**Background**

We supply toys to a large retail chain, which reopens our prices every year. The chain wants a toy robot hand grabber for children of eight and over and for adults: a mechanical-looking hand, held at arm's length, whose fingers curl to pick things up. It will be sold as a play and costume piece, so it must look like dark metal.

**Goals**

- Pick up and hold 100 g on a cylinder of 40 mm, and also a pencil.
- Grasp at least 220 mm beyond the user's own fingers.
- Work with one hand, at an effort of 60 N or less.
- Open again by itself when let go, also with the palm facing down.
- Have finger lengths that differ as a person's do.

**Constraints**

- Volume: 100,000 a year.
- Cost: €5.50 ex works, packed, with a lower price expected each year.
- Size: at most 480 mm long with the fingers straight, and 120 mm wide.
- Mass: at most 220 g.
- User's hand: four fingers, each 16 mm wide; at most 70 mm from the heel of the hand to whatever the fingers work.
- Abuse: an adult's full squeeze of 300 N, and a knock of 50 N on the thumb or on any straight fingertip, without breakage.
- Safety: EN 71-1. No finger may reach the working parts inside.
- Use: indoors, with occasional drops.

The maker moulds plastics, paints, prints and assembles. Its regular suppliers offer pressings, turned and die-cast parts, wire goods, springs, fasteners, rubber, cord, small motors, electronics and packaging.

The designer's answer:

**What the hand must withstand**

Three cases size the hand.

- Holding 100 g between fingers and thumb at a friction of 0.6 needs 0.98/(2 × 0.6) = 0.82 N of pinch.
- A 300 N squeeze must not reach the fingers.
- A 50 N knock on the longest straight finger, 92 mm from its knuckle, gives 4,600 N mm. This is much the hardest case.

**1. Power: the user's own hand**

A motor closing the fingers with 60 N over 13 mm in half a second delivers about 1.6 W. It also brings a gearbox, battery box and switch, for which €5.50 leaves no room. So a trigger bar slides 20 mm in a loop handle and pulls a steel rod down the post, one to one. At full stroke 18 mm stay free below the bar. Set 5 mm lower, it would leave 13 mm, which can nip a finger of 16 mm laid there.

**2. Fingers that wrap: tendons, not links**

Rigid links would bend the three joints of a finger in a fixed ratio, so the finger would stop at its first touch. A tendon lets the other joints go on.

Four tendons fixed to one yoke would let one blocked finger stop the rest. Instead, each of two tendons runs from one fingertip round a saddle of the yoke to the neighbouring fingertip, so the pair shares its pull, and only a wholly blocked pair stops the other. The cord is 0.8 mm UHMWPE braid of 600 N, which barely stretches.

**3. A squeeze of 300 N: the overload spring**

With a rigid pull, 300 N on one blocked pair would put 150 N in each leg of its tendon. The crimped ends are only tried at 100 N.

The bar therefore pulls the rod through a spring fitted at 40 N, with 2.6 N/mm. With the fingers held straight, the rod sees 40 + 20 × 2.6 = 92 N. The return spring takes 5 N of that, so a tendon sees at most 43 N. The rest of the squeeze goes into the stops of the bar's tabs.

The empty hand closes in about 13 mm. The other 7 mm load this spring to 58 N for pinching thin things.

**4. Torque at the joints**

| Joint | Closing, at a 60 N squeeze | Opening preload |
|---|---|---|
| Knuckle | 12.5 N × 5.7 mm, less 14 for its spring = 57 N mm | 10 N mm/rad × 40° = 7 N mm |
| Middle and end | 12.5 N × 3.8 mm, less 9 = 39 N mm | 4 N mm/rad × 60° = 4 N mm |

The 12.5 N is 60 N less 10 N for the return spring, shared by four. Two fingers at the full 93 mm lever still press with 2 × 57/93 = 1.2 N, against the 0.82 N needed. Friction of the cord comes off this.

A torsion spring on each pivot opens its own joint. With the palm down, the weight of a straight finger asks for an estimated 5.6 N mm at the knuckle and 2.2 N mm at the middle joint.

**5. A knock on a straight finger**

The finger folds back onto its stop, 5.8 mm behind the knuckle rod: 4,600/5.8 = 790 N. The middle joint sees 50 × 56/5.7 = 490 N.

- *Pivots.* A moulded ABS stub of 3 mm would shear at 490/(2 × 7.1) = 35 MPa, above the roughly 24 MPa that ABS bears. So the pivots are steel: 3 mm pins in the fingers, and one 3.5 mm rod through all four knuckles.
- *Bearing.* The rod presses its eyes with 790/(3.5 × 6.2) = 36 MPa, and a pin its cheeks with 490/(3 × 4.0) = 41 MPa. ABS yields at 65 MPa in compression.
- *Shell.* The halves part through the rod's axis. Plain half seats would put the 790 N on the seam, so five seats of the back shell reach over the rod as hooks. The palm shell only caps it.

Glass-filled nylon would give more margin here, but it is dearer and harder to paint. The price decides for ABS.

**6. Finger lengths on few tools**

The fingers measure 72.5, 87, 93 and 87 mm from the knuckle. Ring and index share all their pieces, and three fingers share one tip. That makes three base, three middle and two tip lengths. Soft TPE pads snap into the tips.

**7. Springs out of reach**

The overload spring lies in a tray in the upper part of the trigger's stem, which stays inside handle and post over the whole stroke. Only a plain finned shank shows in the handle's opening, and its slot is 3.8 mm wide. The spring is too slender to stand straight, so ribs in the handle and post fence the tray's open side.

**8. Setting the tendons' slack**

Cord lengths vary, and a fixed rod would pass that on to the fingers. The rod is therefore a long M2.5 screw, with its nut keyed in the yoke. A 2 mm hexagon driver reaches its head through heel and bar on the finished hand, and sets 2 mm either way at 0.45 mm a turn.

**Making**

- Shells, thumb, handle halves and finger segments: ABS, injection moulded and painted dark metallic, with pivots and slides masked. Shell walls are 1.5 mm and handle walls 1.4 mm, to save mass and cooling time. Shells and handle halves have 3° of draft and need only two-plate moulds.
- Trigger bar: ABS, moulded with one slide, unpainted.
- Yoke and clicker: moulded acetal, since they rub on ABS.
- Pads: moulded TPE.
- Pins and pull rod: cold headed and zinc plated; the rod's thread is rolled. Knuckle rod: cut wire.
- Springs: wound from patented wire.
- Bought: 14 equal screws, two washers, the nut, four brass ferrules and the braid.

**Assembly and service**

1. From the tip down, drop a spring into each tongue and pin on the next segment. Thread the four fingers on the knuckle rod.
2. Draw the bare tendon ends through, crimp and try the ferrules, and snap in the pads.
3. String washers and springs on the pull rod, run on the nut, and lay the rod in trigger bar and yoke.
4. Screw the thumb to the palm shell from inside.
5. Lay the back shell in the handle's back half, then drive and curled fingers in both. Tuck each tendon under its saddle's lip.
6. Close with palm shell, clicker and handle front, and drive 13 screws from the back.
7. Turn the rod in until the fingers stir, then back one turn.

The same screws open the hand for repair.

**Check against the brief**

| Target | Verdict |
|---|---|
| Length 480 mm | Met: 280 + 63.6 + 93 = 437 mm |
| Width 120 mm | Met: 106 mm at the handle |
| Reach 220 mm | Met: at least 246 mm, from the top of the handle's opening, which the user's fingers can't pass, to the thumb's upper side |
| Pull within 70 mm | Met: 68 mm at rest, 48 mm squeezed |
| Four fingers of 16 mm | Met: 85 mm less 12.2 mm for the shank leaves 18 mm each |
| Mass 220 g | To be tested by weighing: a sum of the pieces gives about 185 g |
| 100 g on 40 mm, at 60 N | To be tested; the 1.2 N of pinch leaves out the cord's friction, and the friction of 0.6 isn't shown for the painted thumb |
| Pencil | To be tested; held near the palm it may roll inward and slip, and the thumb then needs a soft pad |
| Opens with palm down | To be tested; the knuckle's margin is small, and if friction uses it up, the knuckle springs need more preload, at some cost in pinch |
| One hand | Met: the hand that holds the handle pulls the bar |
| Finger lengths that differ | Met: 72.5 to 93 mm |
| Look of dark metal | To be tested on painted samples; pads and trigger bar stay plain dark plastic |
| Drops | To be tested |
| 100,000 a year | To be tested in a pilot run |
| 300 N squeeze | To be tested; the bar sees about 20 MPa |
| 50 N on the thumb | To be tested; about 2 MPa in its wall. Its one screw stands 6 mm from the edge about which the knock tips it, and may take up to 50 × 42.5/6 = 350 N; whether the shell's 1.5 mm floor under the screw's head bears that must be worked out before release |
| 50 N on a fingertip | Missed: the back shell's hooks may take a set or crack, and the steel pressing that must replace them isn't worked out |
| EN 71-1 | To be tested; the rod's springs are enclosed, and those of the fingers lie in slots 3 mm wide |
| €5.50 | Not costed, packing included, and the yearly price cuts have no savings set against them yet; both must be worked out before an offer. Served by hand power, ABS, shared finger pieces, two-plate moulds and one screw size |

The weakest spot is the back shell at the knuckles. By estimate its hooks give way only a little above the 50 N knock, and their roots yield locally from about 20 N, so the shell may take a set or crack. Before release, a steel pressing in the back shell must hold the rod and form the fingers' stops instead; it adds to mass and price. Still to be worked out are its shape and thickness for the 790 N at one knuckle, its hold in the shell, and how rod and fingers go into it. The model doesn't have it yet. The clicker doesn't hold the grip, so letting go drops the load. Twelve small springs and eight pins make the fingers the dearest part to assemble.

design.py (build123d, millimetres) builds the pieces and their assembly, and ends with product, the parts list, where each made piece names the folder of its shop programs. Its other words: bodies: what moves as one, the first standing still; joins: how the copies of a body hold; joints: a tree, each at 0 in the pose drawn; holds_by: the pair that keeps a setting, or hand, or load; flexible: thin and springy; stops: copies that meet at the end of a range; couples: gears, screws, belts and cables; followers: pushed along until they touch; springs: their two ends; cables: drawn only; order: each copy with the way it comes from, and how far; show: about six seconds of the product at work; stands: false if it is held, hung or bolted down; bends: pressed aside as the other moves; carries: the load of its use; yearly: how many are made in a year; spec: the ratings, loads, sizes and flows of such a product; turn: leaves its place by turning; drives: what moves each axis; tools: tool points with their payload. Part 1 of 2:

FILE: design.py
"""Toy robot hand grabber: a squeeze grip pulls a rod through an overload spring, and two tendon loops curl the fingers onto a fixed thumb."""
import functools
import math

from build123d import *


# ---- Mouldings in general. X runs across the hand, Y up the post, Z out of the parting.
WALL, DRAFT, RIB, RIB_DRAFT, RIB_REACH, TRAY_DRAFT = 1.5, 3, 1.1, 0.6, 18.5, 1
PLAY, SEAT = 0.25, 0.1  # between faces that slide, and faces that only locate
BACK, FRONT = -1, 1

# ---- Pan-head screws for plastics, 2.5 x 10, and their bosses
SCREW_D, SCREW_L, SCREW_HEAD_D, SCREW_HEAD_H = 2.5, 10, 4.8, 2.07
WELL_D = 5.1
WELL_BOSS_D, WELL_FLOOR, BOSS_D, BOSS_SPIGOT = 7.6, 3.4, 5.4, 0.8
PILOT_D, CLEARANCE_D, LEAD_IN = 2, 2.8, 0.3

# ---- Palm and post, measured from the wrist
WRIST = 280  # above the heel of the handle
PALM_W, PALM_H, PALM_WAIST, PALM_HEEL_W = 63, 68, 42, 40
PALM_TOP_R, PALM_HEEL_R, PALM_EDGE_R = 3, 7, 2.5
TOP_SLOPES = {BACK: 8, FRONT: 12}
DOMES = {BACK: (14.5, 38, 190, 330), FRONT: (11.8, 16, 170, 450)}  # crest, its place, radius across, radius along
POST_W, POST_T, POST_EDGE_R = 27, 21, 2.5
BAND_AT, BAND_W, BAND_PROUD = -16, 2.5, 0.7
BEAD_AT, BEAD_W, BEAD_PROUD = 49, 1.4, 0.4  # across each flank of the palm
POST_RIBS, POST_RIB_W, POST_RIB_L, POST_RIB_PROUD = (-21, -26), 1.6, 21, 0.4  # across the back of the post, below the band
POST_END, FLANGE_W, FLANGE_L, FLANGE_T = -165, 31, 3, 12
GATE_X, GATE_ROOM, GATE_RELIEF = 10, 3.2, 0.7  # room for gate marks
LIP_T, LIP_H, LIP_RUNS = 0.7, 0.8, ((-115, -9), (12, 58))  # the lip pauses at the wrist, which needs its whole wall
KEYS, KEY_L, KEY_X, KEY_H, KEY_STOP_L = (-152, -126), 8, 9.4, 4, 3  # keep the post's halves from sliding as it bends
PALM_SCREW_X, PALM_SCREW_LOW, PALM_SCREW_HIGH = 15, 8, 59
POST_SCREW_X, POST_SCREW_TOP = 8, -33
POST_SCREW_PITCH, POST_SCREW_COUNT = 30, 3  # the last stands just above the trigger's stem
PALM_SCREWS = [(way * PALM_SCREW_X, y) for y in (PALM_SCREW_LOW, PALM_SCREW_HIGH) for way in (-1, 1)]
POST_SCREWS = [(POST_SCREW_X * (-1) ** k, POST_SCREW_TOP - k * POST_SCREW_PITCH) for k in range(POST_SCREW_COUNT)]
PILOT_DEPTHS = (9.1, 9.1, 7.5, 16.5, 8.7, 8.7, 8.7)  # each down to the shell's floor

# ---- Thumb and its mound: oval sections as (height over the parting, lower edge, upper edge, width)
THUMB_X = 13.5
MOUND = [(4, 12, 65.5, 30), (13, 15.5, 64.5, 28.5), (21, 23, 60.5, 26)]
HORN = [(21, 26, 57, 21.5), (29, 30, 55.5, 19.5), (36, 33, 55, 18.5), (44, 36, 55.5, 17.5), (51, 38, 56, 17), (57.5, 39, 56, 17)]
THUMB_TIP, THUMB_HOLE_D, THUMB_DIMPLE = 66, 4, 0.8
THUMB_RING_W, THUMB_RING_PROUD = 1.2, 0.3  # one just behind the cross hole, one halfway along the horn
NOSE_SEAM_AT, NOSE_SEAM_D, NOSE_SEAM_W = 63, 11.2, 0.8  # a groove that sets off the cap of the nose
MOUND_RIM_R = 1.2
HORN_CORE = [(14.5, 27.6, 55.4, 18.4), (22, 28.4, 55, 18), (29, 31.8, 53.9, 16.3), (36, 34.8, 53.4, 15.2), (44, 37.8, 53.2, 14.3),
             (51, 39.7, 53, 13.8), (57.5, 40.7, 52.8, 13.4), (61.5, 42.2, 52.2, 10.8), (64, 45.2, 50, 4.6)]
THUMB_SUNK, THUMB_SCREW_Y, THUMB_PILOT_L = 6, 32, 12
THUMB_SEAT = HORN[0][0] - THUMB_SUNK

# ---- Fingers. A segment has X toward the palm side, and Z from its own pin to the next.
# A knock of 50 N on a straight fingertip bears on stops 5.8 mm behind the knuckle rod and 5.7 mm behind the pins.
# Knuckle, 790 N: 46 MPa on the stop, 37 MPa between rod and eyes, 25 MPa across the eyes, 22 to 42 MPa in the seats.
# Middle joint, 490 N: 41 MPa between pin and cheeks, 36 MPa between pin and eyes, 20 MPa across either.
# ABS yields at 65 MPa in compression and 42 MPa in tension.
FINGER_W, FINGER_BACK, FINGER_FRONT, FINGER_EDGE_R, FINGER_PITCH = 13, 7, 5, 1.2, 15
BASES = {"short": 28.5, "medium": 33, "long": 36}
MIDDLES = {"short": 21, "medium": 25, "long": 28}
TIPS = {"short": 23, "long": 29}
FINGERS = {"little": ("short", "short"), "ring": ("medium", "long"), "middle": ("long", "long"), "index": ("medium", "long")}
FINGER_X = {name: (k - 1.5) * FINGER_PITCH for k, name in enumerate(FINGERS)}
TIP_END_W, TIP_END_BACK, TIP_END_FRONT, TIP_END_R, PAD_PROUD = 12, 6.2, 3.6, 1, 1
PAD_RIDGES, PAD_RIDGE_W, PAD_RIDGE_H = (2.5, 9), 2.6, 0.9  # from the pad's far end
JOINTS = ("knuckle", "middle joint", "end joint")
BENT = (17, 27, 27)  # from straight, half open
FULL_BEND = (60, 70, 70)
BORE_BACK, BORE_FRONT, BORE_R, FORK_W, SEGMENT_DRAFT = 5.3, 3.2, 0.8, 8.2, 0.6
EAR_R, EAR_ROOM = 4, 4.25  # a fork's cheeks
TONGUE_W, BARREL_R, ROOT_W, ROOT_R = 7.8, 4.1, 9.4, 4.3  # the tongue of a middle or end joint, and that of a knuckle
TONGUE_SLOT_W = 3  # parts a tongue into two eyes, for the joint's spring and the tendon
GUIDE_R, GUIDE_TURN = 2.5, 40  # both ends of a segment's front wall are rounded under the tendon
BASE_BRIDGE, MIDDLE_BRIDGE = 12.5, 6.6  # where a tongue ends in its segment
PIN_D = 3
PIN_L, PIN_HEAD_D, PIN_HEAD_H, PIN_RUN_D = 12.8, 4, 0.6, 3.2
PIN_KNURL, PIN_PRESS_D = (-2.1, -0.2), 2.99  # the knurl's crests, 3.2 across, give the grip
PIN_SEAT = FINGER_W / 2 - SEAT  # the head stands on a spot face, so that the whole cheek bears
PIN_PROFILE = [(0, -PIN_L), (PIN_D / 2 - LEAD_IN, -PIN_L), (PIN_D / 2, LEAD_IN - PIN_L), (PIN_D / 2, 0), (PIN_HEAD_D / 2, 0),
               (PIN_HEAD_D / 2, PIN_HEAD_H - LEAD_IN), (PIN_HEAD_D / 2 - LEAD_IN, PIN_HEAD_H), (0, PIN_HEAD_H)]
KNUCKLE_DROP, KNUCKLE_MITRE, KNUCKLE_SLOT_W = 4.4, 10.6, 9.9
KNUCKLE_ROD_D, KNUCKLE_ROD_L, KNUCKLE_RUN_D = 3.5, 60.5, 3.7
KNUCKLE_Y, KNUCKLE_SEAT_R = PALM_H - KNUCKLE_DROP, (KNUCKLE_ROD_D + SEAT) / 2
KNUCKLE_SEATS, KNUCKLE_SEAT_W = (-FINGER_PITCH, 0, FINGER_PITCH), FINGER_PITCH - KNUCKLE_SLOT_W
HOOK_R, HOOK_EDGE_R, HOOK_EAR_R = 6, 1.2, 3.8  # the hooks over the rod, between the fingers' roots, and the ears that cover its ends
KNUCKLE_CAP_W, STOP_PROP_X = 2, 1.8  # the palm shell's ribs that keep the rod in its seats; two ribs under each finger's stop
POCKET_W, POCKET_FLOOR, POCKET_FROM, POCKET_END, POCKET_R = 8.4, 4.6, 7.6, 3, 1
ANCHOR_T, ANCHOR_HOLE = 2, 1.2  # the pocket's near wall, and the square hole through it that the ferrule can't pass
SPINE_W, SPINE_WINDOW = 2.9, 3.3  # a wall along the pocket, with a window so high over the floor
# The pad, TPE of 80 Shore A, straddles the spine and hooks into its window with two barbs of its own length. The pocket
# backs its legs, so that they can't spread: a pull of 90 N shears the barbs with 1.4 MPa at most.
PAD_ROOF, PAD_CHANNEL_W, PAD_BARB, PAD_BARB_LAND = 1.5, 2.8, 0.8, 0.6

# ---- A torsion spring on each pin opens its joint, and holds it straight with the palm down; closing winds it tighter.
# All springs are of patented wire, EN 10270-1 SH, and are stress relieved after winding
# Wire, mean diameter, whole turns, leg, splay of the near and the far leg, degrees of preload on a straight joint
KNUCKLE_SPRING = (0.5, 4.5, 4, 7.6, 0, 22, 40)  # 10 N mm a radian
FINGER_SPRING = (0.4, 3.9, 5, 6.1, 34, 34, 60)  # 4 N mm a radian
COIL_GAP = 0.05

# ---- Drive; places are those of the open hand.
# A tendon passes 5.7 to 7.1 mm from its knuckle and 3.8 to 4.6 mm from the other two pins, from half open to closed.
# The fingers meet the thumb after 13 mm; the rest of the stroke goes into the overload spring. That spring lets the rod
# pull with 92 N at most, however hard the squeeze, and a pair of fingers shares one loop: 43 N in a tendon at most.
STROKE, PULLED = 20, 5.3  # in all, and to the half-open hand with 0.5 mm of slack
CLOSED = 12.3  # where the couples' fixed ratios bring the index finger onto the thumb
TENDON_D, CORD_SLOT_W, CORD_WAY_W, FERRULE_D, FERRULE_L = 0.8, 1.1, 2.4, 2.4, 3
TENDON_ARM, TENDON_GUIDE = 2.5, 6.2  # from the line of the pins: the tendon in a segment, and its guide in the palm
PALM_GUIDE_AT, PALM_GUIDE_R, PALM_GUIDE_RIB = 57.5, 3, (56.9, 59)
# The rod is a long screw: its head lies under the overload spring, and its nut is keyed in the yoke. On the finished hand a
# 2 mm hexagon driver reaches the head through heel and trigger bar, and sets the tendons' slack by 2 mm either way.
ROD_D, ROD_PITCH, ROD_WIRE, ROD_THREAD_L, ROD_TAIL, ROD_TRIM = 2.5, 0.45, 2.2, 12, 2.5, 2  # M2.5, rolled on the wire
ROD_HEAD_D, ROD_HEAD_H, SOCKET_AF, SOCKET_DEPTH, DRIVER_WAY = 5, 2, 2.05, 1.3, 3.6  # socket as ISO 4762 M2.5
ROD_SEAT = 3  # the slotted walls on which nut and overload spring bear
NUT_AF, NUT_HEX_H, NUT_H, NUT_CROWN_D = 5, 2, 2.75, 4.7  # ISO 10511 M2.5
YOKE_AT, YOKE_T, YOKE_STEM_W, YOKE_STEM_T, YOKE_TOP = 16, 6.2, 11.6, 3.4, 33
YOKE_FOOT_W, YOKE_FOOT_H, YOKE_FOOT_T, RUNNER_L, RUNNER_T, RUNNER_H = 12, 8, 9.6, 6, 1.5, 3  # foot and runners slide between the rails
SADDLE_AT, SADDLE_WALL, YOKE_TIE_H, YOKE_TENDON_Z = 28, 1.3, 2.5, 5.3
SADDLE_R, SADDLES = FINGER_PITCH / 2, (-FINGER_PITCH, FINGER_PITCH)
BUTTRESSES, RAIL_TIES, BACK_RAIL_END, KEEPER_FROM, KEEPER_SPREAD = (PALM_SCREW_LOW, 18), (29, 38, 47), 52, 14, 5
RAIL_GUSSET, YOKE_ROOT_R = 3, 3  # backs a rail at each tie; the round between the yoke's stem and its bar
CORD_LIP_W = 3  # a lip over the crown of each saddle keeps the tendon down in its groove
SPIGOT_D, SPIGOT_L = 7.2, 3
SPRING_WIRE, SPRING_D, SPRING_COILS, SPRING_FREE, SPRING_OPEN = 0.7, 9, 12, 55, 40  # 5 N open, 10 N closed
WASHER_BORE, WASHER_D, WASHER_T = 5.3, 10, 1  # ISO 7089 M5
SPRING_SEAT, SPRING_GUIDE_X = YOKE_AT - SPRING_OPEN - WASHER_T, 3.5
OVERLOAD_WIRE, OVERLOAD_D, OVERLOAD_COILS, OVERLOAD_FREE, OVERLOAD_FITTED = 1.2, 8, 26, 76.5, 61  # 40 N fitted, 2.6 N a mm
SEAT_WASHER_BORE, SEAT_WASHER_D, SEAT_WASHER_T = 3.2, 9, 0.8  # ISO 7093 M3
TRAY_T, TRAY_WALL, LEDGE_T = 12, 1.3, 4  # the upper part of the trigger's stem, which houses that spring
# That spring is too slender to stand straight. A fence in the handle and one in the post close the tray's open side, so that
# spring and washer pass the post's end freely. The post's stands further off, so that the returning washer meets no step;
# opposite it, the tray's floor slides on a fence of the back shell
HANDLE_FENCE = SEAT_WASHER_D / 2 + PLAY
POST_FENCES = {FRONT: HANDLE_FENCE + 2 * PLAY, BACK: TRAY_T / 2 + PLAY}
FENCE_LEAD_IN, POST_FENCE_FROM, POST_FENCE_TO = 0.7, 0.4, 42  # from the post's end; the gap there is too narrow for the washer

# ---- Handle, measured from its heel
HANDLE_W, HANDLE_T, HANDLE_SHOULDER, HANDLE_TOP, HANDLE_WALL = 106, 16, 99, 115, 1.4
HANDLE_HEEL_R, HANDLE_SHOULDER_R, HANDLE_EDGE_R = 16, 12, 4.5
OPENING_W, OPENING_LOW, OPENING_HIGH, OPENING_R = 85, 18, 89, 5
NECK_W, NECK_T, NECK_LOW, NECK_HIGH, NECK_R, NECK_EDGE_R = 48, 25, 103, 137, 4, 3
NECK_SLIT, NECK_SLIT_FROM, NECK_LAND = 0.5, 112, 2.2  # the neck's halves stay apart, so that its screws clamp the post
HANDLE_SCREWS = [(way * x, y) for x, y in ((43, 11.5), (26, 99), (17.6, 128.5)) for way in (-1, 1)]
BAR_AT, BAR_W, BAR_H, BAR_T, BAR_EDGE_R, BAR_WALL, BAR_POCKETS = 56, 83.5, 12, 12, 1.3, 1.4, 4  # leaves 18 mm for a finger below it at full stroke
TAB_L, TAB_T, STOP_RIB_L, PROP_RIB_L, STEM_W, SHANK_EDGE_R = 5.5, 3, 12, 12, 12.2, 0.7
TOOTH_ROOT, TOOTH_H, TOOTH_PITCH, TEETH = 7.2, 0.8, 2.4, 7
CLICKER_X, CLICKER_AT, CLICKER_L, CLICKER_T, CLICKER_W = 8.8, 93.7, 16, 0.8, 4
CLICKER_ROOT_T, CLICKER_ROOT_L, CLICKER_COLLAR, CLICKER_CRUSH, CRUSH_D = 1.5, 6, 2.5, 0.2, 1.2
# The tray stays inside neck and post over the whole stroke, so that no finger reaches spring or washer. Only the plain
# shank below it shows in the handle's opening; its one slot, the driver's way, is too narrow for a child's finger
SHANK_W, TRAY_AT = DRIVER_WAY + 2 * TRAY_WALL, OPENING_HIGH + HANDLE_EDGE_R + STROKE - BAR_AT
LEDGE_AT = TRAY_AT + LEDGE_T
STEM_H = LEDGE_AT + SEAT_WASHER_T + OVERLOAD_FITTED + ROD_SEAT
ROD_L = WRIST + YOKE_AT + ROD_SEAT + NUT_H + ROD_TAIL - (BAR_AT + LEDGE_AT)  # from under its head


def tan(degrees):
    return math.tan(math.radians(degrees))


def polar(radius, degrees):
    return radius * math.cos(math.radians(degrees)), radius * math.sin(math.radians(degrees))


MITRE = FINGER_FRONT * tan(FULL_BEND[1] / 2)  # a segment's front wall ends so far from the pin
GUIDE_L = polar(GUIDE_R, GUIDE_TURN)[1]


# ---- Sketches and features that several pieces use
def oblong(x0, x1, y0, y1, z=0.0, radius=0.0):
    with BuildSketch(Plane.XY.offset(z)) as sketch:
        with Locations(((x0 + x1) / 2, (y0 + y1) / 2)):
            Rectangle(abs(x1 - x0), abs(y1 - y0))
        if radius:
            fillet(sketch.vertices(), radius)
    return sketch.sketch


def discs(diameter, places, z=0.0):
    with BuildSketch(Plane.XY.offset(z)) as sketch:
        with Locations(*places):
            Circle(diameter / 2)
    return sketch.sketch


def oval(z, y0, y1, width, inset=0.0):
    with BuildSketch(Plane.XY.offset(z)) as sketch:
        with Locations((THUMB_X, (y0 + y1) / 2)):
            Ellipse((y1 - y0) / 2 - inset, width / 2 - inset, rotation=90)
    return sketch.sketch


def rod_along_y(diameter, y0, y1, x=0.0, z=0.0):
    with BuildPart() as rod:
        with Locations((x, (y0 + y1) / 2, z)):
            Cylinder(diameter / 2, abs(y1 - y0), rotation=(90, 0, 0))
    return rod.part


def rib(x0, x1, y0, y1, tip=0.0):
    """A rib that thickens from its tip toward the shell's floor."""
    with BuildPart() as part:
        extrude(oblong(x0, x1, y0, y1, tip), RIB_REACH - tip, taper=-RIB_DRAFT)
    return part.part


def cross_rib(y, x0=-PALM_W / 2, x1=PALM_W / 2, tip=0.0):
    return rib(x0, x1, y - RIB / 2, y + RIB / 2, tip)


def long_rib(x, y0, y1, tip=0.0):
    return rib(x - RIB / 2, x + RIB / 2, y0, y1, tip)


def screw_wells(places, floor):
    """Wells for the heads, from the outside down to the floor, and the holes through it."""
    with BuildPart() as wells:
        extrude(discs(WELL_D, places, floor), 15, taper=-RIB_DRAFT)
        extrude(discs(CLEARANCE_D, places, floor), -WELL_FLOOR)
    return wells.part


def pilot_hole(x, y, z0, z1):
    with BuildPart() as hole:
        extrude(discs(PILOT_D + SEAT / 2, [(x, y)], z0), z1 - z0, taper=RIB_DRAFT)
        extrude(discs(PILOT_D + 2 * LEAD_IN, [(x, y)], z0), LEAD_IN, taper=45)
    return hole.part


# ---- Shells
def palm_outline(inset):
    half, heel = PALM_W / 2, PALM_HEEL_W / 2
    with BuildSketch() as outline:
        with BuildLine():
            Polyline((half, PALM_WAIST), (half, PALM_H), (-half, PALM_H), (-half, PALM_WAIST))
            flank = TangentArc((-half, PALM_WAIST), (-heel, 0), tangent=(0, -1))
            Line((-heel, 0), (heel, 0))
            RadiusArc((heel, 0), (half, PALM_WAIST), -flank.radius)
        make_face()
        fillet(outline.vertices().group_by(Axis.Y)[0], PALM_HEEL_R)
        if inset:
            offset(amount=-inset, kind=Kind.INTERSECTION)
    return outline.sketch


def dome(side, inset):
    """A length of ring whose outer face crowns one side of the palm."""
    crest, at, across, along = DOMES[side]
    axis, sweep = Axis((0, at, crest - along), (1, 0, 0)), 24
    with BuildPart() as ring:
        with BuildSketch(Plane.XZ.offset(-at)):
            with Locations((0, crest - across)):
                Circle(across - inset)
            Rectangle(2 * PALM_W, 4 * crest, mode=Mode.INTERSECT)
        revolve(axis=axis, revolution_arc=sweep)
    return ring.part.rotate(axis, -sweep / 2)


def post_block(inset, y0, y1):
    """A length of half the post; a negative inset makes it larger."""
    with BuildPart() as block:
        extrude(oblong(inset - POST_W / 2, POST_W / 2 - inset, y0, y1), POST_T / 2 - inset, taper=DRAFT)
        fillet(block.edges().filter_by(Axis.Y).group_by(Axis.Z)[-1], POST_EDGE_R - inset)
    return block.part


def flank_beads(side):
    reach = PALM_W / 2 + BEAD_PROUD
    with BuildPart() as beads:
        extrude(oblong(-reach, reach, BEAD_AT - BEAD_W / 2, BEAD_AT + BEAD_W / 2, 0, BEAD_PROUD), DOMES[side][0], taper=RIB_DRAFT)
        add(dome(side, PALM_EDGE_R), mode=Mode.INTERSECT)
    return beads.part


def mound(inset):
    with BuildPart() as drum:
        loft([oval(*row, inset) for row in MOUND])
        if not inset:
            fillet(drum.faces().sort_by(Axis.Z)[-1].edges(), MOUND_RIM_R)
    return drum.part


@functools.cache
def shell_skin(side, inset=0.0):
    """Half of palm and post as a solid; with an inset, the room inside it."""
    height = MOUND[-1][0]
    with BuildPart() as skin:
        extrude(palm_outline(inset), height, taper=DRAFT)
        top = Plane((0, PALM_H - inset, 0), x_dir=(1, 0, 0), z_dir=(0, *polar(1, TOP_SLOPES[side])))
        split(bisect_by=top, keep=Keep.BOTTOM)
        corners = [e for e in skin.edges() if e.center().Y > PALM_SCREW_HIGH and 1 < e.center().Z < height - 1]
        fillet(corners, PALM_TOP_R - inset)
        add(dome(side, inset), mode=Mode.INTERSECT)
        fillet(skin.faces().sort_by(Axis.Z)[-1].edges(), PALM_EDGE_R - inset)
        add(post_block(inset, POST_END + inset, PALM_SCREW_LOW))
        if side == FRONT:
            add(mound(inset))
            if inset:  # the room runs under the thumb's socket, and up round its two ends
                floor, (_, low, high, width) = THUMB_SEAT - inset, HORN[0]
                extrude(oval(floor, low, high, width, -inset - SEAT), height, taper=-TRAY_DRAFT, mode=Mode.SUBTRACT)
                extrude(oblong(-PALM_W, PALM_W, low, high + WALL / 2, floor), height, taper=-DRAFT, mode=Mode.SUBTRACT)
                split(bisect_by=Plane.XY.offset(RIB_REACH - inset), keep=Keep.BOTTOM)
        if not inset:
            add(post_block(-BAND_PROUD, BAND_AT - BAND_W / 2, BAND_AT + BAND_W / 2))
            add(flank_beads(side))
            extrude(oblong(-FLANGE_W / 2, FLANGE_W / 2, POST_END, POST_END + FLANGE_L), FLANGE_T / 2, taper=DRAFT)
        if side == BACK and not inset:
            with BuildSketch(Plane.XY.offset(POST_T / 2)):
                with Locations(*[(0, y) for y in POST_RIBS]):
                    SlotOverall(POST_RIB_L, POST_RIB_W)
            extrude(amount=POST_RIB_PROUD, taper=30)
    return skin.part


def lip_outline(outer, inner, longer=0.0):
    """The strip along both edges of the parting, between two insets."""
    with BuildSketch() as strip:
        for inset, mode in ((outer, Mode.ADD), (inner, Mode.SUBTRACT)):
            add(palm_outline(inset), mode=mode)
            add(oblong(inset - POST_W / 2, POST_W / 2 - inset, POST_END, PALM_SCREW_LOW), mode=mode)
        add(Sketch() + [oblong(-PALM_W, PALM_W, y0 - longer, y1 + longer) for y0, y1 in LIP_RUNS], mode=Mode.INTERSECT)
    return strip.sketch


def stem_window(side, y0, y1):
    """The way for the stem's tray through a wall, wider on the side of its teeth."""
    with BuildPart() as window:
        extrude(oblong(-side * (STEM_W / 2 + PLAY), side * (TOOTH_ROOT + TOOTH_H + 2 * PLAY), y0, y1), TRAY_T / 2 + PLAY, taper=TRAY_DRAFT)
    return window.part


def tray_fence(y0, y1, tip, skin):
    """A rib along the middle of the stem's tray, with a lead-in at its upper end."""
    with BuildPart() as fence:
        add(long_rib(0, y0, y1, tip))
        chamfer(fence.edges().group_by(Axis.Z)[0].sort_by(Axis.Y)[-1], FENCE_LEAD_IN)
        add(skin, mode=Mode.INTERSECT)
    return fence.part


def shank_window():
    """The way for the stem's shank and its two fins through the top of the handle's opening."""
    with BuildPart() as window:
        for width, thickness in ((SHANK_W, TRAY_T), (STEM_W, TAB_T)):
            extrude(oblong(-width / 2 - PLAY, width / 2 + PLAY, OPENING_HIGH - 1, OPENING_HIGH + HANDLE_EDGE_R), thickness / 2 + PLAY, taper=TRAY_DRAFT)
    return window.part


def tendon_guides():
    """A notch with a round floor in the guide rib for each tendon, and the slit by which it leaves the palm."""
    centre = Vector(PALM_GUIDE_AT, TENDON_GUIDE + PALM_GUIDE_R)
    start, crown, end = (centre + polar(PALM_GUIDE_R, turn - 90) for turn in (-GUIDE_TURN / 2, 0, GUIDE_TURN))
    top = PALM_H + WALL
    with BuildPart() as guides:
        for x in FINGER_X.values():
            extrude(oblong(x - CORD_WAY_W / 2, x + CORD_WAY_W / 2, PALM_WAIST, top), RIB_REACH, taper=TRAY_DRAFT)
        with BuildSketch(Plane.YZ):
            with BuildLine():
                ThreePointArc(start, crown, end)
                Polyline(end, (top, end.Y + (top - end.X) * tan(GUIDE_TURN)), (top, 0), (start.X - SEAT, 0), start)
            make_face()
        extrude(amount=PALM_W, both=True, mode=Mode.INTERSECT)
    return guides.part


def knuckle_ribs(side):
    """The rod lies in a seat on both sides of each finger. The back shell takes a knock, by seats and stops; the palm shell only caps the rod."""
    half, low = (KNUCKLE_SEAT_W / 2 + SEAT if side == BACK else KNUCKLE_CAP_W / 2), PALM_SCREW_HIGH - RIB / 4
    with BuildPart() as ribs:
        for x in KNUCKLE_SEATS:
            add(rib(x - half, x + half, low, PALM_H))
        for way in (-1, 1):
            add(rib(way * (FINGER_X["index"] + KNUCKLE_SLOT_W / 2 + 2 * SEAT), way * PALM_W, low, PALM_H))
        if side == BACK:
            add(cross_rib(PALM_SCREW_HIGH, tip=sum(KNUCKLE_SPRING[:2]) / 2))  # the knuckle springs' legs press on it
            for x in [finger + way * STOP_PROP_X for finger in FINGER_X.values() for way in (-1, 1)]:
                add(long_rib(x, low, PALM_H, ROOT_R + PLAY + SEAT))
    return ribs.part


def rod_ears(side):
    """A half round of the back shell over each end of the knuckle rod, or the palm shell's room for it."""
    play = SEAT * (side == FRONT)
    with BuildPart() as ears:
        for way in (-1, 1):
            outline = oblong(way * (KNUCKLE_ROD_L / 2 + PLAY - play), way * (PALM_W / 2 + play), PALM_WAIST, PALM_H + 1)
            extrude(outline, side * HOOK_R, taper=RIB_DRAFT)
        with Locations((0, KNUCKLE_Y, 0)):
            Cylinder(HOOK_EAR_R + play, 2 * PALM_W, rotation=(0, 90, 0), mode=Mode.INTERSECT)
    return ears.part


def knuckle_hooks():
    """The back shell's seats reach over the parting, so that the rod pulls on whole hooks and not on the seam."""
    half, reach, crown = (KNUCKLE_SEAT_W - SEAT) / 2, KNUCKLE_SEAT_R - SEAT, KNUCKLE_Y + KNUCKLE_SEAT_R
    outer = FINGER_X["index"] + (KNUCKLE_SLOT_W + SEAT) / 2
    with BuildPart() as drum:
        with Locations((0, KNUCKLE_Y, 0)):
            Cylinder(HOOK_R, PALM_W - SEAT / 2, rotation=(0, 90, 0))
        fillet(drum.edges().filter_by(GeomType.CIRCLE), HOOK_EDGE_R)
    with BuildPart() as hooks:
        for x0, x1 in [(x - half, x + half) for x in KNUCKLE_SEATS] + [(way * outer, way * (PALM_W - SEAT) / 2) for way in (-1, 1)]:
            outline = oblong(x0, x1, crown, KNUCKLE_Y + HOOK_R + 1)
            extrude(outline, HOOK_R, taper=DRAFT)
            extrude(outline, -reach, taper=RIB_DRAFT)
        chamfer(hooks.edges().filter_by(Axis.X).group_by(Axis.Z)[0].group_by(Axis.Y)[0], LEAD_IN)
        add(drum.part, mode=Mode.INTERSECT)
        add(rod_ears(BACK))
    return hooks.part


def shell_ribs(side):
    """All that stands on a shell's floor"""
    boss = WELL_BOSS_D if side == BACK else BOSS_D
    guide, lowest = YOKE_FOOT_W / 2 + PLAY + RIB / 2, YOKE_AT - STROKE
    with BuildPart() as ribs:
        extrude(discs(boss, [(side * x, y) for x, y in PALM_SCREWS + POST_SCREWS]), RIB_REACH, taper=-RIB_DRAFT)
        for x, y in POST_SCREWS:
            add(cross_rib(y, tip=POST_T / 4))
            add(rib(side * x, side * math.copysign(POST_W, x), y - 0.3 * boss, y + 0.3 * boss))
        add(rib(-POST_W, POST_W, SPRING_SEAT - RIB - SEAT, SPRING_SEAT))
        for way in (-1, 1):
            add(long_rib(way * SPRING_GUIDE_X, SPRING_SEAT - RIB / 2, lowest - 1))
            add(long_rib(way * (POST_W - WALL) / 2, 0, PALM_SCREW_LOW))  # carries the post's flank on to a screw boss of the palm
        add(knuckle_ribs(side))
        for x in (0,) if side == BACK else (-SPRING_GUIDE_X, SPRING_GUIDE_X):  # the yoke's foot runs on these; its palm side is slotted down the middle
            add(long_rib(x, lowest + 1, YOKE_AT + YOKE_FOOT_H, YOKE_FOOT_T / 2 + PLAY))
        if side == BACK:
            for y in RAIL_TIES:
                add(cross_rib(y, -guide, guide, RUNNER_H + 2 * PLAY))
            for way in (-1, 1):
                add(long_rib(way * guide, lowest + 1, BACK_RAIL_END, PLAY))  # guides the yoke's foot and runners, and carries its saddles
                add(long_rib(way * guide, BACK_RAIL_END - 1, PALM_SCREW_HIGH, RUNNER_H + 2 * PLAY))  # leads a knock on from the knuckles
                for y in KEYS:
                    add(rib(way * KEY_X, way * POST_W, y - KEY_L / 2, y + KEY_L / 2))
                for y in BUTTRESSES:
                    add(cross_rib(y, way * guide, way * PALM_W, PLAY))
                for y in RAIL_TIES:  # one pair of fingers may take the whole pull, and presses a runner against its rail
                    add(cross_rib(y, way * guide, way * (guide + RAIL_GUSSET), 2 * PLAY))
        else:
            add(rib(-PALM_W, PALM_W, *PALM_GUIDE_RIB, YOKE_TENDON_Z))
            for x in [saddle + way * KEEPER_SPREAD for saddle in SADDLES for way in (-1, 1)]:
                add(long_rib(x, KEEPER_FROM, PALM_GUIDE_AT, YOKE_T + PLAY))  # covers the yoke's whole way, and keeps a slack tendon in its groove
            for way in (-1, 1):
                add(cross_rib(PALM_SCREW_LOW, way * PALM_SCREW_X, way * PALM_W))
                for y, end in [(y, end) for y in KEYS for end in (-1, 1)]:
                    face = y + end * (KEY_L / 2 + SEAT)
                    add(rib(way * KEY_X, way * POST_W, face, face + end * KEY_STOP_L))
        add(shell_skin(side, WALL / 2), mode=Mode.INTERSECT)
        add(rod_along_y(ROD_WIRE + 2 * PLAY, POST_END, SPRING_SEAT + 1), mode=Mode.SUBTRACT)
        add(rod_along_y(WASHER_D + 2 * PLAY, SPRING_SEAT - SEAT, lowest), mode=Mode.SUBTRACT)
    return ribs.part


def knuckle_slots(side):
    """Slots for the fingers' tongues; their floor follows a straight finger at the back, and a fully bent one on the palm side."""
    lean, top = 90 if side == BACK else 90 - FULL_BEND[0], PALM_H + WALL
    start, middle, end = (Vector(KNUCKLE_Y, 0) + polar(ROOT_R + PLAY, 180 - turn) for turn in (0, lean / 2, lean))
    with BuildPart() as slots:
        for x in FINGER_X.values():
            extrude(oblong(x - KNUCKLE_SLOT_W / 2, x + KNUCKLE_SLOT_W / 2, PALM_WAIST, top), RIB_REACH, taper=RIB_DRAFT)
        with BuildSketch(Plane.YZ):
            with BuildLine():
                ThreePointArc(start, middle, end)
                Polyline(end, (top, end.Y + (top - end.X) * tan(90 - lean)), (top, 0), start)
            make_face()
        extrude(amount=PALM_W, both=True, mode=Mode.INTERSECT)
    return slots.part


def back_shell_wells():
    return screw_wells([(-x, y) for x, y in PALM_SCREWS + POST_SCREWS], WELL_FLOOR)


def thumb_socket():
    with BuildPart() as socket:
        loft([oval(THUMB_SEAT, *HORN[0][1:], THUMB_SUNK * tan(RIB_DRAFT) - SEAT), oval(HORN[0][0] + 1, *HORN[0][1:], -tan(RIB_DRAFT) - SEAT)])
        extrude(discs(CLEARANCE_D, [(THUMB_X, THUMB_SCREW_Y)], THUMB_SEAT), -WALL)
        extrude(discs(GATE_ROOM + 1, [(THUMB_X, HORN[0][2] - GATE_ROOM / 2 - 0.6)], THUMB_SEAT), -GATE_RELIEF)  # clears the thumb's gate mark
    return socket.part


def shell(side):
    with BuildPart() as half:
        add(shell_skin(side))
        add(shell_skin(side, WALL), mode=Mode.SUBTRACT)
        add(shell_ribs(side))
        add(knuckle_slots(side), mode=Mode.SUBTRACT)
        with Locations((0, KNUCKLE_Y, 0)):
            Cylinder(KNUCKLE_SEAT_R, KNUCKLE_ROD_L + 2 * PLAY, rotation=(0, 90, 0), mode=Mode.SUBTRACT)
        add(stem_window(side, POST_END - 1, POST_END + 2 * WALL), mode=Mode.SUBTRACT)
        add(tray_fence(POST_END + POST_FENCE_FROM, POST_END + POST_FENCE_TO, POST_FENCES[side], shell_skin(side)))
    return half.part


def make_back_shell():
    with BuildPart() as back:
        add(shell(BACK))
        extrude(lip_outline(WALL - LIP_T, WALL), LIP_H, dir=(0, 0, -1))
        for y, way in [(y, way) for y in KEYS for way in (-1, 1)]:
            extrude(oblong(way * KEY_X, way * (POST_W / 2 - WALL - PLAY), y - KEY_L / 2, y + KEY_L / 2), -KEY_H, taper=RIB_DRAFT)
        add(knuckle_hooks())
        add(back_shell_wells(), mode=Mode.SUBTRACT)
    return back.part


def make_palm_shell():
    with BuildPart() as palm:
        add(shell(FRONT))
        extrude(lip_outline(WALL - LIP_T - SEAT, WALL + SEAT, longer=1), LIP_H + SEAT, dir=(0, 0, 1), mode=Mode.SUBTRACT)
        extrude(oblong(-PALM_W, PALM_W, KNUCKLE_Y, PALM_H + 1), KNUCKLE_SEAT_R, mode=Mode.SUBTRACT)  # takes the back shell's hooks
        add(rod_ears(FRONT), mode=Mode.SUBTRACT)
        add(thumb_socket(), mode=Mode.SUBTRACT)
        add(tendon_guides(), mode=Mode.SUBTRACT)
        for (x, y), depth in zip(PALM_SCREWS + POST_SCREWS, PILOT_DEPTHS):
            add(pilot_hole(x, y, 0, depth), mode=Mode.SUBTRACT)
    return palm.part


# ---- Thumb
@functools.cache
def thumb_skin():
    z, y0, y1, _ = HORN[-1]
    middle, radius = (y0 + y1) / 2, (y1 - y0) / 2
    nose = [polar(radius, angle) for angle in (22, 42, 60, 74, 83)]
    with BuildPart() as skin:
        loft([oval(*row) for row in HORN] + [oval(z + up * (THUMB_TIP - z) / radius, middle - r, middle + r, 2 * r) for r, up in nose])
        loft([oval(THUMB_SEAT, *HORN[0][1:], THUMB_SUNK * tan(RIB_DRAFT)), oval(*HORN[0])])
        chamfer(skin.edges().group_by(Axis.Z)[0], LEAD_IN)
        for row in HORN[-3:-1]:
            extrude(oval(*row, -THUMB_RING_PROUD), THUMB_RING_W)
        with BuildSketch(Plane.XY.offset(NOSE_SEAM_AT)):
            with Locations((THUMB_X, middle)):
                Circle(radius)
                Circle(NOSE_SEAM_D / 2, mode=Mode.SUBTRACT)
        extrude(amount=NOSE_SEAM_W, mode=Mode.SUBTRACT)
    return skin.part


@functools.cache
def thumb_room():
    with BuildPart() as room:
        loft([oval(*row) for row in HORN_CORE], ruled=True)
        extrude(discs(BOSS_D, [(THUMB_X, THUMB_SCREW_Y)], THUMB_SEAT), HORN[3][0] - THUMB_SEAT, taper=-RIB_DRAFT, mode=Mode.SUBTRACT)
        add(rib(THUMB_X - RIB, THUMB_X + RIB, HORN[0][1], THUMB_SCREW_Y).moved(Pos(0, 0, THUMB_SEAT)), mode=Mode.SUBTRACT)
        add(pilot_hole(THUMB_X, THUMB_SCREW_Y, THUMB_SEAT, THUMB_SEAT + THUMB_PILOT_L))
    return room.part


def make_thumb():
    z, y0, y1, width = HORN[-1]
    with BuildPart() as thumb:
        add(thumb_skin())
        add(thumb_room(), mode=Mode.SUBTRACT)
        with Locations((THUMB_X, (y0 + y1) / 2, z)):
            Cylinder(THUMB_HOLE_D / 2, 2 * width, rotation=(0, 90, 0), mode=Mode.SUBTRACT)
        for way in (-1, 1):
            with BuildSketch(Plane((THUMB_X + way * (width / 2 - THUMB_DIMPLE), (y0 + y1) / 2, z), z_dir=(way, 0, 0))):
                Circle(THUMB_HOLE_D / 2 + SEAT)
            extrude(amount=2 * THUMB_DIMPLE, taper=-70, mode=Mode.SUBTRACT)
    return thumb.part


# ---- Fingers
def finger_section(z):
    return oblong(-FINGER_BACK, FINGER_FRONT, -FINGER_W / 2, FINGER_W / 2, z, FINGER_EDGE_R)


def beyond_fork(length, far=2 * FINGER_W):
    """Side view of all that lies past a segment's far end: the open stop, the ear, and a mitre for the bend."""
    out = FINGER_FRONT + 1
    corner = Vector(FINGER_FRONT, -MITRE)
    touch = math.degrees(math.acos(EAR_R / corner.length)) - FULL_BEND[1] / 2
    ear = Vector(polar(EAR_R, touch))
    end = ear + (corner - ear) * ((out - ear.X) / (corner.X - ear.X))
    with BuildSketch(Plane((0, 0, length), x_dir=(1, 0, 0), z_dir=(0, -1, 0))) as beyond:
        with BuildLine():
            ThreePointArc((-EAR_R, 0), (0, EAR_R), ear)
            Polyline(ear, end, (far, end.Y), (far, far), (-far, far), (-far, 0), (-EAR_R, 0))
        make_face()
    return beyond.sketch


def before_root(knuckle=False, far=2 * FINGER_W):
    """Side view of all that lies before a segment's near end, where only its tongue reaches."""
    out = FINGER_FRONT + 1
    with BuildSketch(Plane.XZ) as before:
        with BuildLine():
            if knuckle:
                lean = FULL_BEND[0] - TOP_SLOPES[FRONT]
                mitre = KNUCKLE_DROP * math.cos(math.radians(TOP_SLOPES[FRONT])) / math.cos(math.radians(lean))
                start, end = (-far, KNUCKLE_DROP - far * tan(TOP_SLOPES[BACK])), (far, KNUCKLE_MITRE)
                room = HOOK_R + PLAY  # clears the hooks, so that only the heel behind them bears
                stop, flank = (polar(room, 90 + slope + way * math.degrees(math.acos(KNUCKLE_DROP * math.cos(math.radians(top)) / room)))
                               for slope, way, top in ((TOP_SLOPES[BACK], 1, TOP_SLOPES[BACK]), (lean, -1, TOP_SLOPES[FRONT])))
                Line(start, stop)
                RadiusArc(stop, flank, room)
                Polyline(flank, ((KNUCKLE_MITRE - mitre) / tan(lean), KNUCKLE_MITRE), end)
            else:
                corner = Vector(FINGER_FRONT, MITRE)
                room = Vector(polar(EAR_ROOM, FULL_BEND[1] / 2 + math.degrees(math.acos(EAR_ROOM / corner.length))))
                lip = room + (corner - room) * ((out - room.X) / (corner.X - room.X))
                start, end = (-far, 0), (far, lip.Y)
                Line(start, (-EAR_ROOM, 0))
                RadiusArc((-EAR_ROOM, 0), room, EAR_ROOM)
                Polyline(room, lip, end)
            Polyline(end, (far, -far), (-far, -far), start)
        make_face()
    return before.sketch


def tongue(top, knuckle):
    radius, width = (ROOT_R, ROOT_W) if knuckle else (BARREL_R, TONGUE_W)
    neck, half = radius + top * tan(SEGMENT_DRAFT), width / 2 + top * tan(SEGMENT_DRAFT)
    with BuildPart() as part:
        with BuildSketch(Plane.XZ):
            with BuildLine():
                ThreePointArc((-radius, 0), (0, -radius), (radius, 0))
                back = [(-neck, top)] if knuckle else [(-BORE_BACK, top), (-BORE_BACK, 0)]  # a web ties the eyes to the stop
                Polyline((radius, 0), (neck, top), *back, (-radius, 0))
            make_face()
        extrude(amount=width, both=True)
        with BuildSketch(Plane.YZ):
            foot = width / 2 - (radius - 1) * tan(SEGMENT_DRAFT)
            flank = [(foot - 1.5 * LEAD_IN, -radius - SEAT), (foot, 1 - radius), (half, top)]  # the nose leads it into the fork
            Polygon(*flank, *[(-y, z) for y, z in reversed(flank)], align=None)
        extrude(amount=2 * width, both=True, mode=Mode.INTERSECT)
    return part.part


def guide_arc(face, crown, way):
    """Three points of the round that leaves the front wall's inner face at z = crown, and flares up (1) or down (-1)."""
    return [Vector(face + GUIDE_R, crown) + polar(GUIDE_R, 180 - way * turn) for turn in (0, GUIDE_TURN / 2, GUIDE_TURN + 2)]


def tongue_slot(face, wall_end, top):
    """The slot between a tongue's eyes. The spring's leg presses on its back, and the tendon enters over the round at its front."""
    crown, middle, end = guide_arc(face, wall_end + GUIDE_L, -1)
    low, half = -ROOT_R - 1, TONGUE_SLOT_W / 2 + ROOT_R * tan(SEGMENT_DRAFT)
    with BuildPart() as slot:
        extrude(oblong(-BORE_BACK, FINGER_W, -half, half, low), top - low, taper=SEGMENT_DRAFT)
        with BuildSketch(Plane.XZ):
            with BuildLine():
                ThreePointArc(crown, middle, end)
                Polyline(end, (ROOT_R + PLAY, end.Y - SEAT), (ROOT_R + PLAY + SEAT, low), (-FINGER_W, low), (-FINGER_W, top), (face, top), crown)
            make_face()
        extrude(amount=FINGER_W, both=True, mode=Mode.INTERSECT)
    return slot.part


def pin_hole(diameter, z, mouth, outer):
    """A cross hole with a lead-in at y = mouth, beyond which it widens to the outer diameter."""
    radius, step = diameter / 2, [(outer / 2, mouth), (outer / 2, mouth + 1), (0, mouth + 1)]
    with BuildPart() as hole:
        with BuildSketch(Plane.XY.offset(z)):
            Polygon((0, -FINGER_W), (radius, -FINGER_W), (radius, mouth - LEAD_IN), (radius + LEAD_IN, mouth), *step, align=None)
        revolve(axis=Axis((0, 0, z), (0, 1, 0)))
    return hole.part


def pin_holes(knuckle, length=None):
    """The running hole in the tongue, and the tight one through the fork, spot-faced for the pin's head."""
    running, width = (KNUCKLE_RUN_D, ROOT_W) if knuckle else (PIN_RUN_D, TONGUE_W)
    holes = [pin_hole(running, 0, width / 2 + SEAT / 2, running + 2 * LEAD_IN + SEAT)]
    return holes + [pin_hole(PIN_PRESS_D, length, PIN_SEAT, PIN_HEAD_D + 2 * SEAT)] if length else holes


def segment_room(length, bridge):
    """The bore, open on the palm side between the cheeks of the fork, where the tendon leaves it over a round."""
    top, lip = length + EAR_R + 1, length - MITRE
    half = FORK_W / 2 + (top - length) * tan(SEGMENT_DRAFT)
    crown, middle, end = guide_arc(BORE_FRONT, lip - GUIDE_L, 1)
    with BuildPart() as room:
        extrude(oblong(-BORE_BACK, BORE_FRONT + (top - crown.Y) * tan(SEGMENT_DRAFT), -half, half, top, BORE_R), bridge - top, taper=SEGMENT_DRAFT)
        extrude(oblong(0, FINGER_FRONT + 1, -half, half, top), lip - top, taper=SEGMENT_DRAFT)
        shut_off = Plane((FINGER_FRONT + SEAT, 0, lip), x_dir=(0, 1, 0), z_dir=(1, 0, -tan(DRAFT + 1)))
        split(bisect_by=shut_off, keep=Keep.BOTTOM)
        with BuildSketch(Plane.XZ):
            with BuildLine():
                ThreePointArc(crown, middle, end)
                Polyline(end, (0, end.Y), (0, crown.Y), crown)
            make_face()
        extrude(amount=CORD_WAY_W / 2, both=True)
    return room.part


def segment(length, knuckle):
    """A hollow block with a slotted tongue at its near end and a fork at its far end."""
    wall_end, bridge = (KNUCKLE_MITRE, BASE_BRIDGE) if knuckle else (MITRE, MIDDLE_BRIDGE)
    top, face = length + EAR_R + 1, BORE_FRONT - (length - MITRE - GUIDE_L - bridge) * tan(SEGMENT_DRAFT)
    with BuildPart() as part:
        extrude(finger_section(top), -top - 1, taper=SEGMENT_DRAFT)
        extrude(beyond_fork(length), FINGER_W, both=True, mode=Mode.SUBTRACT)
        extrude(before_root(knuckle), FINGER_W, both=True, mode=Mode.SUBTRACT)
        add(tongue(bridge, knuckle))
        add(tongue_slot(face, wall_end, bridge), mode=Mode.SUBTRACT)
        add(segment_room(length, bridge), mode=Mode.SUBTRACT)
        add(pin_holes(knuckle, length), mode=Mode.SUBTRACT)
    return part.part


def pocket_length(length):
    return length - POCKET_END - POCKET_FROM


PAD_IN_TIP = Plane((-POCKET_FLOOR, 0, POCKET_FROM), x_dir=(0, 0, 1), z_dir=(1, 0, 0)).location


def spine(length, top):
    """The wall along the middle of a tip's pocket, from the tongue's slot on, and from the back up to x = top."""
    start, low = POCKET_FROM - ANCHOR_T, SEAT * 2 - BORE_BACK
    half = SPINE_W / 2 - (top - low) * tan(TRAY_DRAFT)
    with BuildPart() as wall:
        with BuildSketch(Plane.XY.offset(start)):
            Polygon((low, -SPINE_W / 2), (top, -half), (top, half), (low, SPINE_W / 2), align=None)
        extrude(amount=length - start, taper=SEGMENT_DRAFT)
    return wall.part


def tip_pocket(length):
    """The pad's pocket, on both sides of the spine and over it, where the ferrule lies."""
    depth = POCKET_FLOOR + FINGER_FRONT
    with BuildPart() as pocket:
        with BuildSketch(Plane(PAD_IN_TIP).offset(depth)):
            add(oblong(0, pocket_length(length), -POCKET_W / 2, POCKET_W / 2, 0, POCKET_R))
        extrude(amount=-depth, taper=SEGMENT_DRAFT)
        add(spine(length, TENDON_ARM - FERRULE_D / 2), mode=Mode.SUBTRACT)
    return pocket.part


def tip_slot(length):
    """The tongue's slot, and what runs on from it through the anchor wall: the tendon's hole, and the window in the spine."""
    face, wall = BORE_FRONT - SEAT, POCKET_FROM - ANCHOR_T
    with BuildPart() as slot:
        add(spine(length, SPINE_WINDOW - POCKET_FLOOR))
        split(bisect_by=Plane.XY.offset(length - POCKET_END + PLAY), keep=Keep.BOTTOM)
        add(tongue_slot(face, MITRE, wall))
        extrude(oblong(face - ANCHOR_HOLE, face, -ANCHOR_HOLE / 2, ANCHOR_HOLE / 2, wall), ANCHOR_T + 2 * SEAT, taper=SEGMENT_DRAFT)
    return slot.part


def tip(length):
    """A blunt block with a slotted tongue, and a pocket for the tendon's end and the pad."""
    with BuildPart() as part:
        loft([finger_section(0), oblong(-TIP_END_BACK, TIP_END_FRONT, -TIP_END_W / 2, TIP_END_W / 2, length, FINGER_EDGE_R)])
        fillet(part.edges().group_by(Axis.Z)[-1], TIP_END_R)
        extrude(before_root(), FINGER_W, both=True, mode=Mode.SUBTRACT)
        add(tongue(MIDDLE_BRIDGE, knuckle=False))
        add(tip_slot(length), mode=Mode.SUBTRACT)
        add(tip_pocket(length), mode=Mode.SUBTRACT)
        add(pin_holes(knuckle=False), mode=Mode.SUBTRACT)
    return part.part


def pad_face(length):
    """The gripping face of a pad, which follows the taper of its fingertip."""
    slope = (FINGER_FRONT - TIP_END_FRONT) / length
    return Plane((0, 0, POCKET_FLOOR + FINGER_FRONT - slope * POCKET_FROM + PAD_PROUD), x_dir=(1, 0, -slope), z_dir=(slope, 0, 1))

def pad_channel(length, start=-1.0):
    """The room between a pad's legs. Each leg has a barb, ramped below and square above."""
    half, neck = PAD_CHANNEL_W / 2, PAD_CHANNEL_W / 2 - PAD_BARB
    hook = SPINE_WINDOW - (length - POCKET_FROM) * tan(SEGMENT_DRAFT) - SEAT / 2
    side = [(half + SEAT, -1), (half + SEAT, 0), (neck, hook - PAD_BARB_LAND), (neck, hook), (half, hook), (half, 2 * FINGER_W)]
    with BuildPart() as room:
        with BuildSketch(Plane.YZ.offset(start)):
            Polygon(*side, *[(-y, z) for y, z in reversed(side)], align=None)
        extrude(amount=pocket_length(length) - start)
        split(bisect_by=pad_face(length).offset(-PAD_ROOF), keep=Keep.BOTTOM)
    return room.part


def pad(length):
    """A soft cap that fills the fingertip's pocket and snaps under its spine; Z points out of the pocket, X to the tip."""
    with BuildPart() as part:
        extrude(oblong(0, pocket_length(length), -POCKET_W / 2, POCKET_W / 2, 0, POCKET_R), FINGER_W)
        split(bisect_by=pad_face(length), keep=Keep.BOTTOM)
        fillet(part.faces().sort_by(Axis.Z)[-1].edges(), 0.7 * PAD_PROUD)
        chamfer(part.edges().group_by(Axis.Z)[0], LEAD_IN)
        with BuildSketch(pad_face(length)):
            with Locations(*[(pocket_length(length) - x, 0) for x in PAD_RIDGES]):
                Rectangle(PAD_RIDGE_W, POCKET_W - 2 * PAD_PROUD)
        extrude(amount=PAD_RIDGE_H, taper=30)
        add(pad_channel(length), mode=Mode.SUBTRACT)
    return part.part


def make_finger_base_short():
    return segment(BASES["short"], knuckle=True)


def make_finger_base_medium():
    return segment(BASES["medium"], knuckle=True)


def make_finger_base_long():
    return segment(BASES["long"], knuckle=True)


def make_finger_middle_short():
    return segment(MIDDLES["short"], knuckle=False)


def make_finger_middle_medium():
    return segment(MIDDLES["medium"], knuckle=False)


def make_finger_middle_long():
    return segment(MIDDLES["long"], knuckle=False)


def make_finger_tip_short():
    return tip(TIPS["short"])


def make_finger_tip_long():
    return tip(TIPS["long"])


def make_finger_pad_short():
    return pad(TIPS["short"])


def make_finger_pad_long():
    return pad(TIPS["long"])


def make_finger_pin():
    """Its knurl, under the head, bites into one cheek of a fork."""
    with BuildPart() as pin:
        with BuildSketch(Plane.XZ):
            Polygon(*PIN_PROFILE, align=None)
        revolve(axis=Axis.Z)
    return pin.part


def make_knuckle_rod():
    with BuildPart() as rod:
        extrude(discs(KNUCKLE_ROD_D, [(0, 0)]), KNUCKLE_ROD_L)
        chamfer(rod.edges().filter_by(GeomType.CIRCLE), LEAD_IN)
    return rod.part


def coil_turn(spring, bend):
    """Degrees through which a torsion spring's wire is wound when its joint is bent so far."""
    _, _, turns, _, near, far, _ = spring
    return 360 * turns - near - far + bend


def coil_height(spring, bend):
    return (spring[0] + COIL_GAP) * coil_turn(spring, bend) / 360


def torsion_spring(spring, bend):
    """A coil about Z with two straight legs."""
    wire, mean, _, leg = spring[:4]
    with BuildPart() as part:
        with BuildLine() as path:
            coil = Helix(wire + COIL_GAP, coil_height(spring, bend), mean / 2)
            Line((mean / 2, -leg), coil @ 0)
            Line(coil @ 1, coil @ 1 + polar(leg, coil_turn(spring, bend) + 90))
        with BuildSketch(Plane((mean / 2, -leg, 0), z_dir=(0, 1, 0))):
            Circle(wire / 2)
        sweep(path=path.line)
    return part.part


def make_knuckle_spring():
    return torsion_spring(KNUCKLE_SPRING, BENT[0])


def make_finger_spring():
    return torsion_spring(FINGER_SPRING, BENT[1])


# ---- Drive
def open_slot(width, y0, y1, top):
    """A slot with a round floor about the rod's axis, through a wall from y0 to y1."""
    radius = width / 2
    flare = radius + top * tan(TRAY_DRAFT)
    with BuildPart() as slot:
        with BuildSketch(Plane.XZ.offset(-y0)):
            with BuildLine():
                ThreePointArc((-radius, 0), (0, -radius), (radius, 0))
                Polyline((radius, 0), (flare, top), (-flare, top), (-radius, 0))
            make_face()
        extrude(amount=y1 - y0, dir=(0, 1, 0))
    return slot.part


def yoke_room():
    """A slot for the pull rod and its tail, and across it a pocket whose walls key the nut's flats."""
    top, corner = YOKE_FOOT_T / 2, NUT_AF / math.sqrt(3)
    half = NUT_AF / 2 + SEAT + top * tan(RIB_DRAFT)
    with BuildPart() as room:
        extrude(oblong(-half, half, ROD_SEAT - SEAT / 2, ROD_SEAT + NUT_H + 2 * PLAY, top), -top - corner - PLAY, taper=RIB_DRAFT)
        add(open_slot(ROD_D + 2 * SEAT, -SPIGOT_L - 1, ROD_SEAT + NUT_H + ROD_TAIL + ROD_TRIM + 2 * PLAY, top))
    return room.part


def saddle_outlines(radius, top, z=0.0):
    """For each saddle, a half round that runs on straight to y = top."""
    with BuildSketch(Plane.XY.offset(z)) as outlines:
        for x in SADDLES:
            with BuildLine():
                ThreePointArc((x - radius, SADDLE_AT), (x, SADDLE_AT - radius), (x + radius, SADDLE_AT))
                Polyline((x + radius, SADDLE_AT), (x + radius, top), (x - radius, top), (x - radius, SADDLE_AT))
            make_face()
    return outlines.sketch


def lip_windows():
    """A notch through the groove's floor and outer wall under each lip, by which the tendon is tucked in."""
    inner, floor = SADDLE_R - CORD_SLOT_W / 2, YOKE_TENDON_Z - TENDON_D / 2
    half, crown = CORD_LIP_W / 2 + CORD_SLOT_W, SADDLE_AT - inner
    with BuildPart() as windows:
        for x in SADDLES:
            extrude(oblong(x - half, x + half, crown - CORD_SLOT_W - 2 * SADDLE_WALL, crown + SADDLE_WALL, YOKE_T), -YOKE_T, taper=-DRAFT)
        extrude(saddle_outlines(inner, YOKE_TOP, floor), YOKE_T, dir=(0, 0, 1), mode=Mode.SUBTRACT)
        extrude(saddle_outlines(inner, YOKE_TOP, floor), -YOKE_T, taper=TRAY_DRAFT, mode=Mode.SUBTRACT)
    return windows.part


def make_yoke():
    """A tee with two grooved saddles, round which the tendons slide; its foot holds the rod's nut and centres the spring."""
    inner, outer, floor = SADDLE_R - CORD_SLOT_W / 2, SADDLE_R + CORD_SLOT_W / 2, YOKE_TENDON_Z - TENDON_D / 2
    with BuildPart() as yoke:
        extrude(oblong(-YOKE_FOOT_W / 2, YOKE_FOOT_W / 2, 0, YOKE_FOOT_H, 0, 1), YOKE_FOOT_T / 2, taper=TRAY_DRAFT)
        mirror(about=Plane.XY)
        with BuildSketch(Plane.XZ.offset(-1)):
            Circle(SPIGOT_D / 2)
        extrude(amount=SPIGOT_L + 1)
        chamfer(yoke.edges().group_by(Axis.Y)[0], 1)
        with BuildSketch() as tee:
            add(oblong(-YOKE_STEM_W / 2, YOKE_STEM_W / 2, YOKE_FOOT_H - 1, SADDLE_AT))
            add(oblong(*SADDLES, SADDLE_AT - SADDLE_R, YOKE_TOP))
            fillet(tee.vertices().group_by(Axis.Y)[1].sort_by(Axis.X)[1:3], YOKE_ROOT_R)
        extrude(amount=YOKE_STEM_T, taper=TRAY_DRAFT)
        extrude(saddle_outlines(outer + SADDLE_WALL, YOKE_TOP), YOKE_T, taper=TRAY_DRAFT)
        extrude(saddle_outlines(inner - SADDLE_WALL, YOKE_TOP - YOKE_TIE_H, YOKE_T), SADDLE_WALL - YOKE_T, taper=TRAY_DRAFT, mode=Mode.SUBTRACT)
        with BuildSketch(Plane.XY.offset(floor)):
            add(saddle_outlines(outer, YOKE_TOP + 1))
            add(saddle_outlines(inner, YOKE_TOP + 2), mode=Mode.SUBTRACT)
        extrude(amount=YOKE_T, mode=Mode.SUBTRACT)
        add(lip_windows(), mode=Mode.SUBTRACT)
        with BuildSketch(Plane.XY.offset(floor + TENDON_D + SEAT)):
            with Locations(*[(x, SADDLE_AT - inner) for x in SADDLES]):
                RectangleRounded(CORD_LIP_W, 2 * CORD_SLOT_W, 0.5)
        extrude(amount=SADDLE_WALL)
        for way in (-1, 1):
            runner = oblong(way * (YOKE_FOOT_W / 2 - RUNNER_T), way * YOKE_FOOT_W / 2, YOKE_TOP - RUNNER_L - 1, YOKE_TOP - 1, 0, 0.5)
            extrude(runner, -RUNNER_H, taper=TRAY_DRAFT)
        add(yoke_room(), mode=Mode.SUBTRACT)
    return yoke.part


def rod_profile(thread_d):
    """Half the rod's section, from its head up; z = 0 is the face under the head."""
    head, wire, thread, start = ROD_HEAD_D / 2, ROD_WIRE / 2, thread_d / 2, ROD_L - ROD_THREAD_L
    swell = [(wire, start - LEAD_IN), (thread, start)] if thread > wire else []
    return [(0, -ROD_HEAD_H), (head - LEAD_IN, -ROD_HEAD_H), (head, LEAD_IN - ROD_HEAD_H), (head, 0), (wire, 0),
            *swell, (thread, ROD_L - thread + wire - SEAT), (wire - SEAT, ROD_L), (0, ROD_L)]


def make_pull_rod():
    """A socket head at its lower end, M2.5 at the upper."""
    with BuildPart() as rod:
        with BuildSketch(Plane.XZ):
            Polygon(*rod_profile(ROD_D), align=None)
        revolve(axis=Axis.Z)
        with BuildSketch(Plane.XY.offset(-ROD_HEAD_H)):
            RegularPolygon(SOCKET_AF / 2, 6, major_radius=False)
        extrude(amount=SOCKET_DEPTH, mode=Mode.SUBTRACT)
    return rod.part


def make_return_spring():
    # The tube that its coils fill
    return ring(SPRING_D - 2 * SPRING_WIRE, SPRING_D, SPRING_OPEN - PULLED)


def make_overload_spring():
    # The tube that its coils fill
    return ring(OVERLOAD_D - 2 * OVERLOAD_WIRE, OVERLOAD_D, OVERLOAD_FITTED)


def trigger_room():
    """The overload spring's tray: it presses on the top wall, and holds its washer down on the ledge. Below lie the rod's head and the driver's way."""
    half, top = STEM_W / 2 - TRAY_WALL, TRAY_T / 2
    with BuildPart() as room:
        extrude(oblong(-half, half, LEDGE_AT - SEAT / 2, STEM_H - ROD_SEAT + SEAT / 2, top, 0.5), TRAY_WALL - TRAY_T, taper=RIB_DRAFT)
        add(open_slot(ROD_WIRE + 2 * PLAY, STEM_H - ROD_SEAT - 1, STEM_H + 1, top))
        add(open_slot(ROD_HEAD_D + 2 * PLAY, LEDGE_AT - ROD_HEAD_H - 2 * PLAY, LEDGE_AT + 1, top))
        way = DRIVER_WAY / 2 + SEAT
        extrude(oblong(-way, way, BAR_H + SEAT, LEDGE_AT + 1, top), TRAY_WALL + SEAT - TRAY_T, taper=RIB_DRAFT)
    return room.part


def driver_hole(start=-1.0):
    """Through the middle of the bar, into the shank's slot."""
    with BuildPart() as hole:
        with BuildSketch(Plane.XZ.offset(-BAR_H - 1)):
            Circle(DRIVER_WAY / 2 - SEAT)
        extrude(amount=BAR_H + 1 - start, taper=-RIB_DRAFT)
    return hole.part
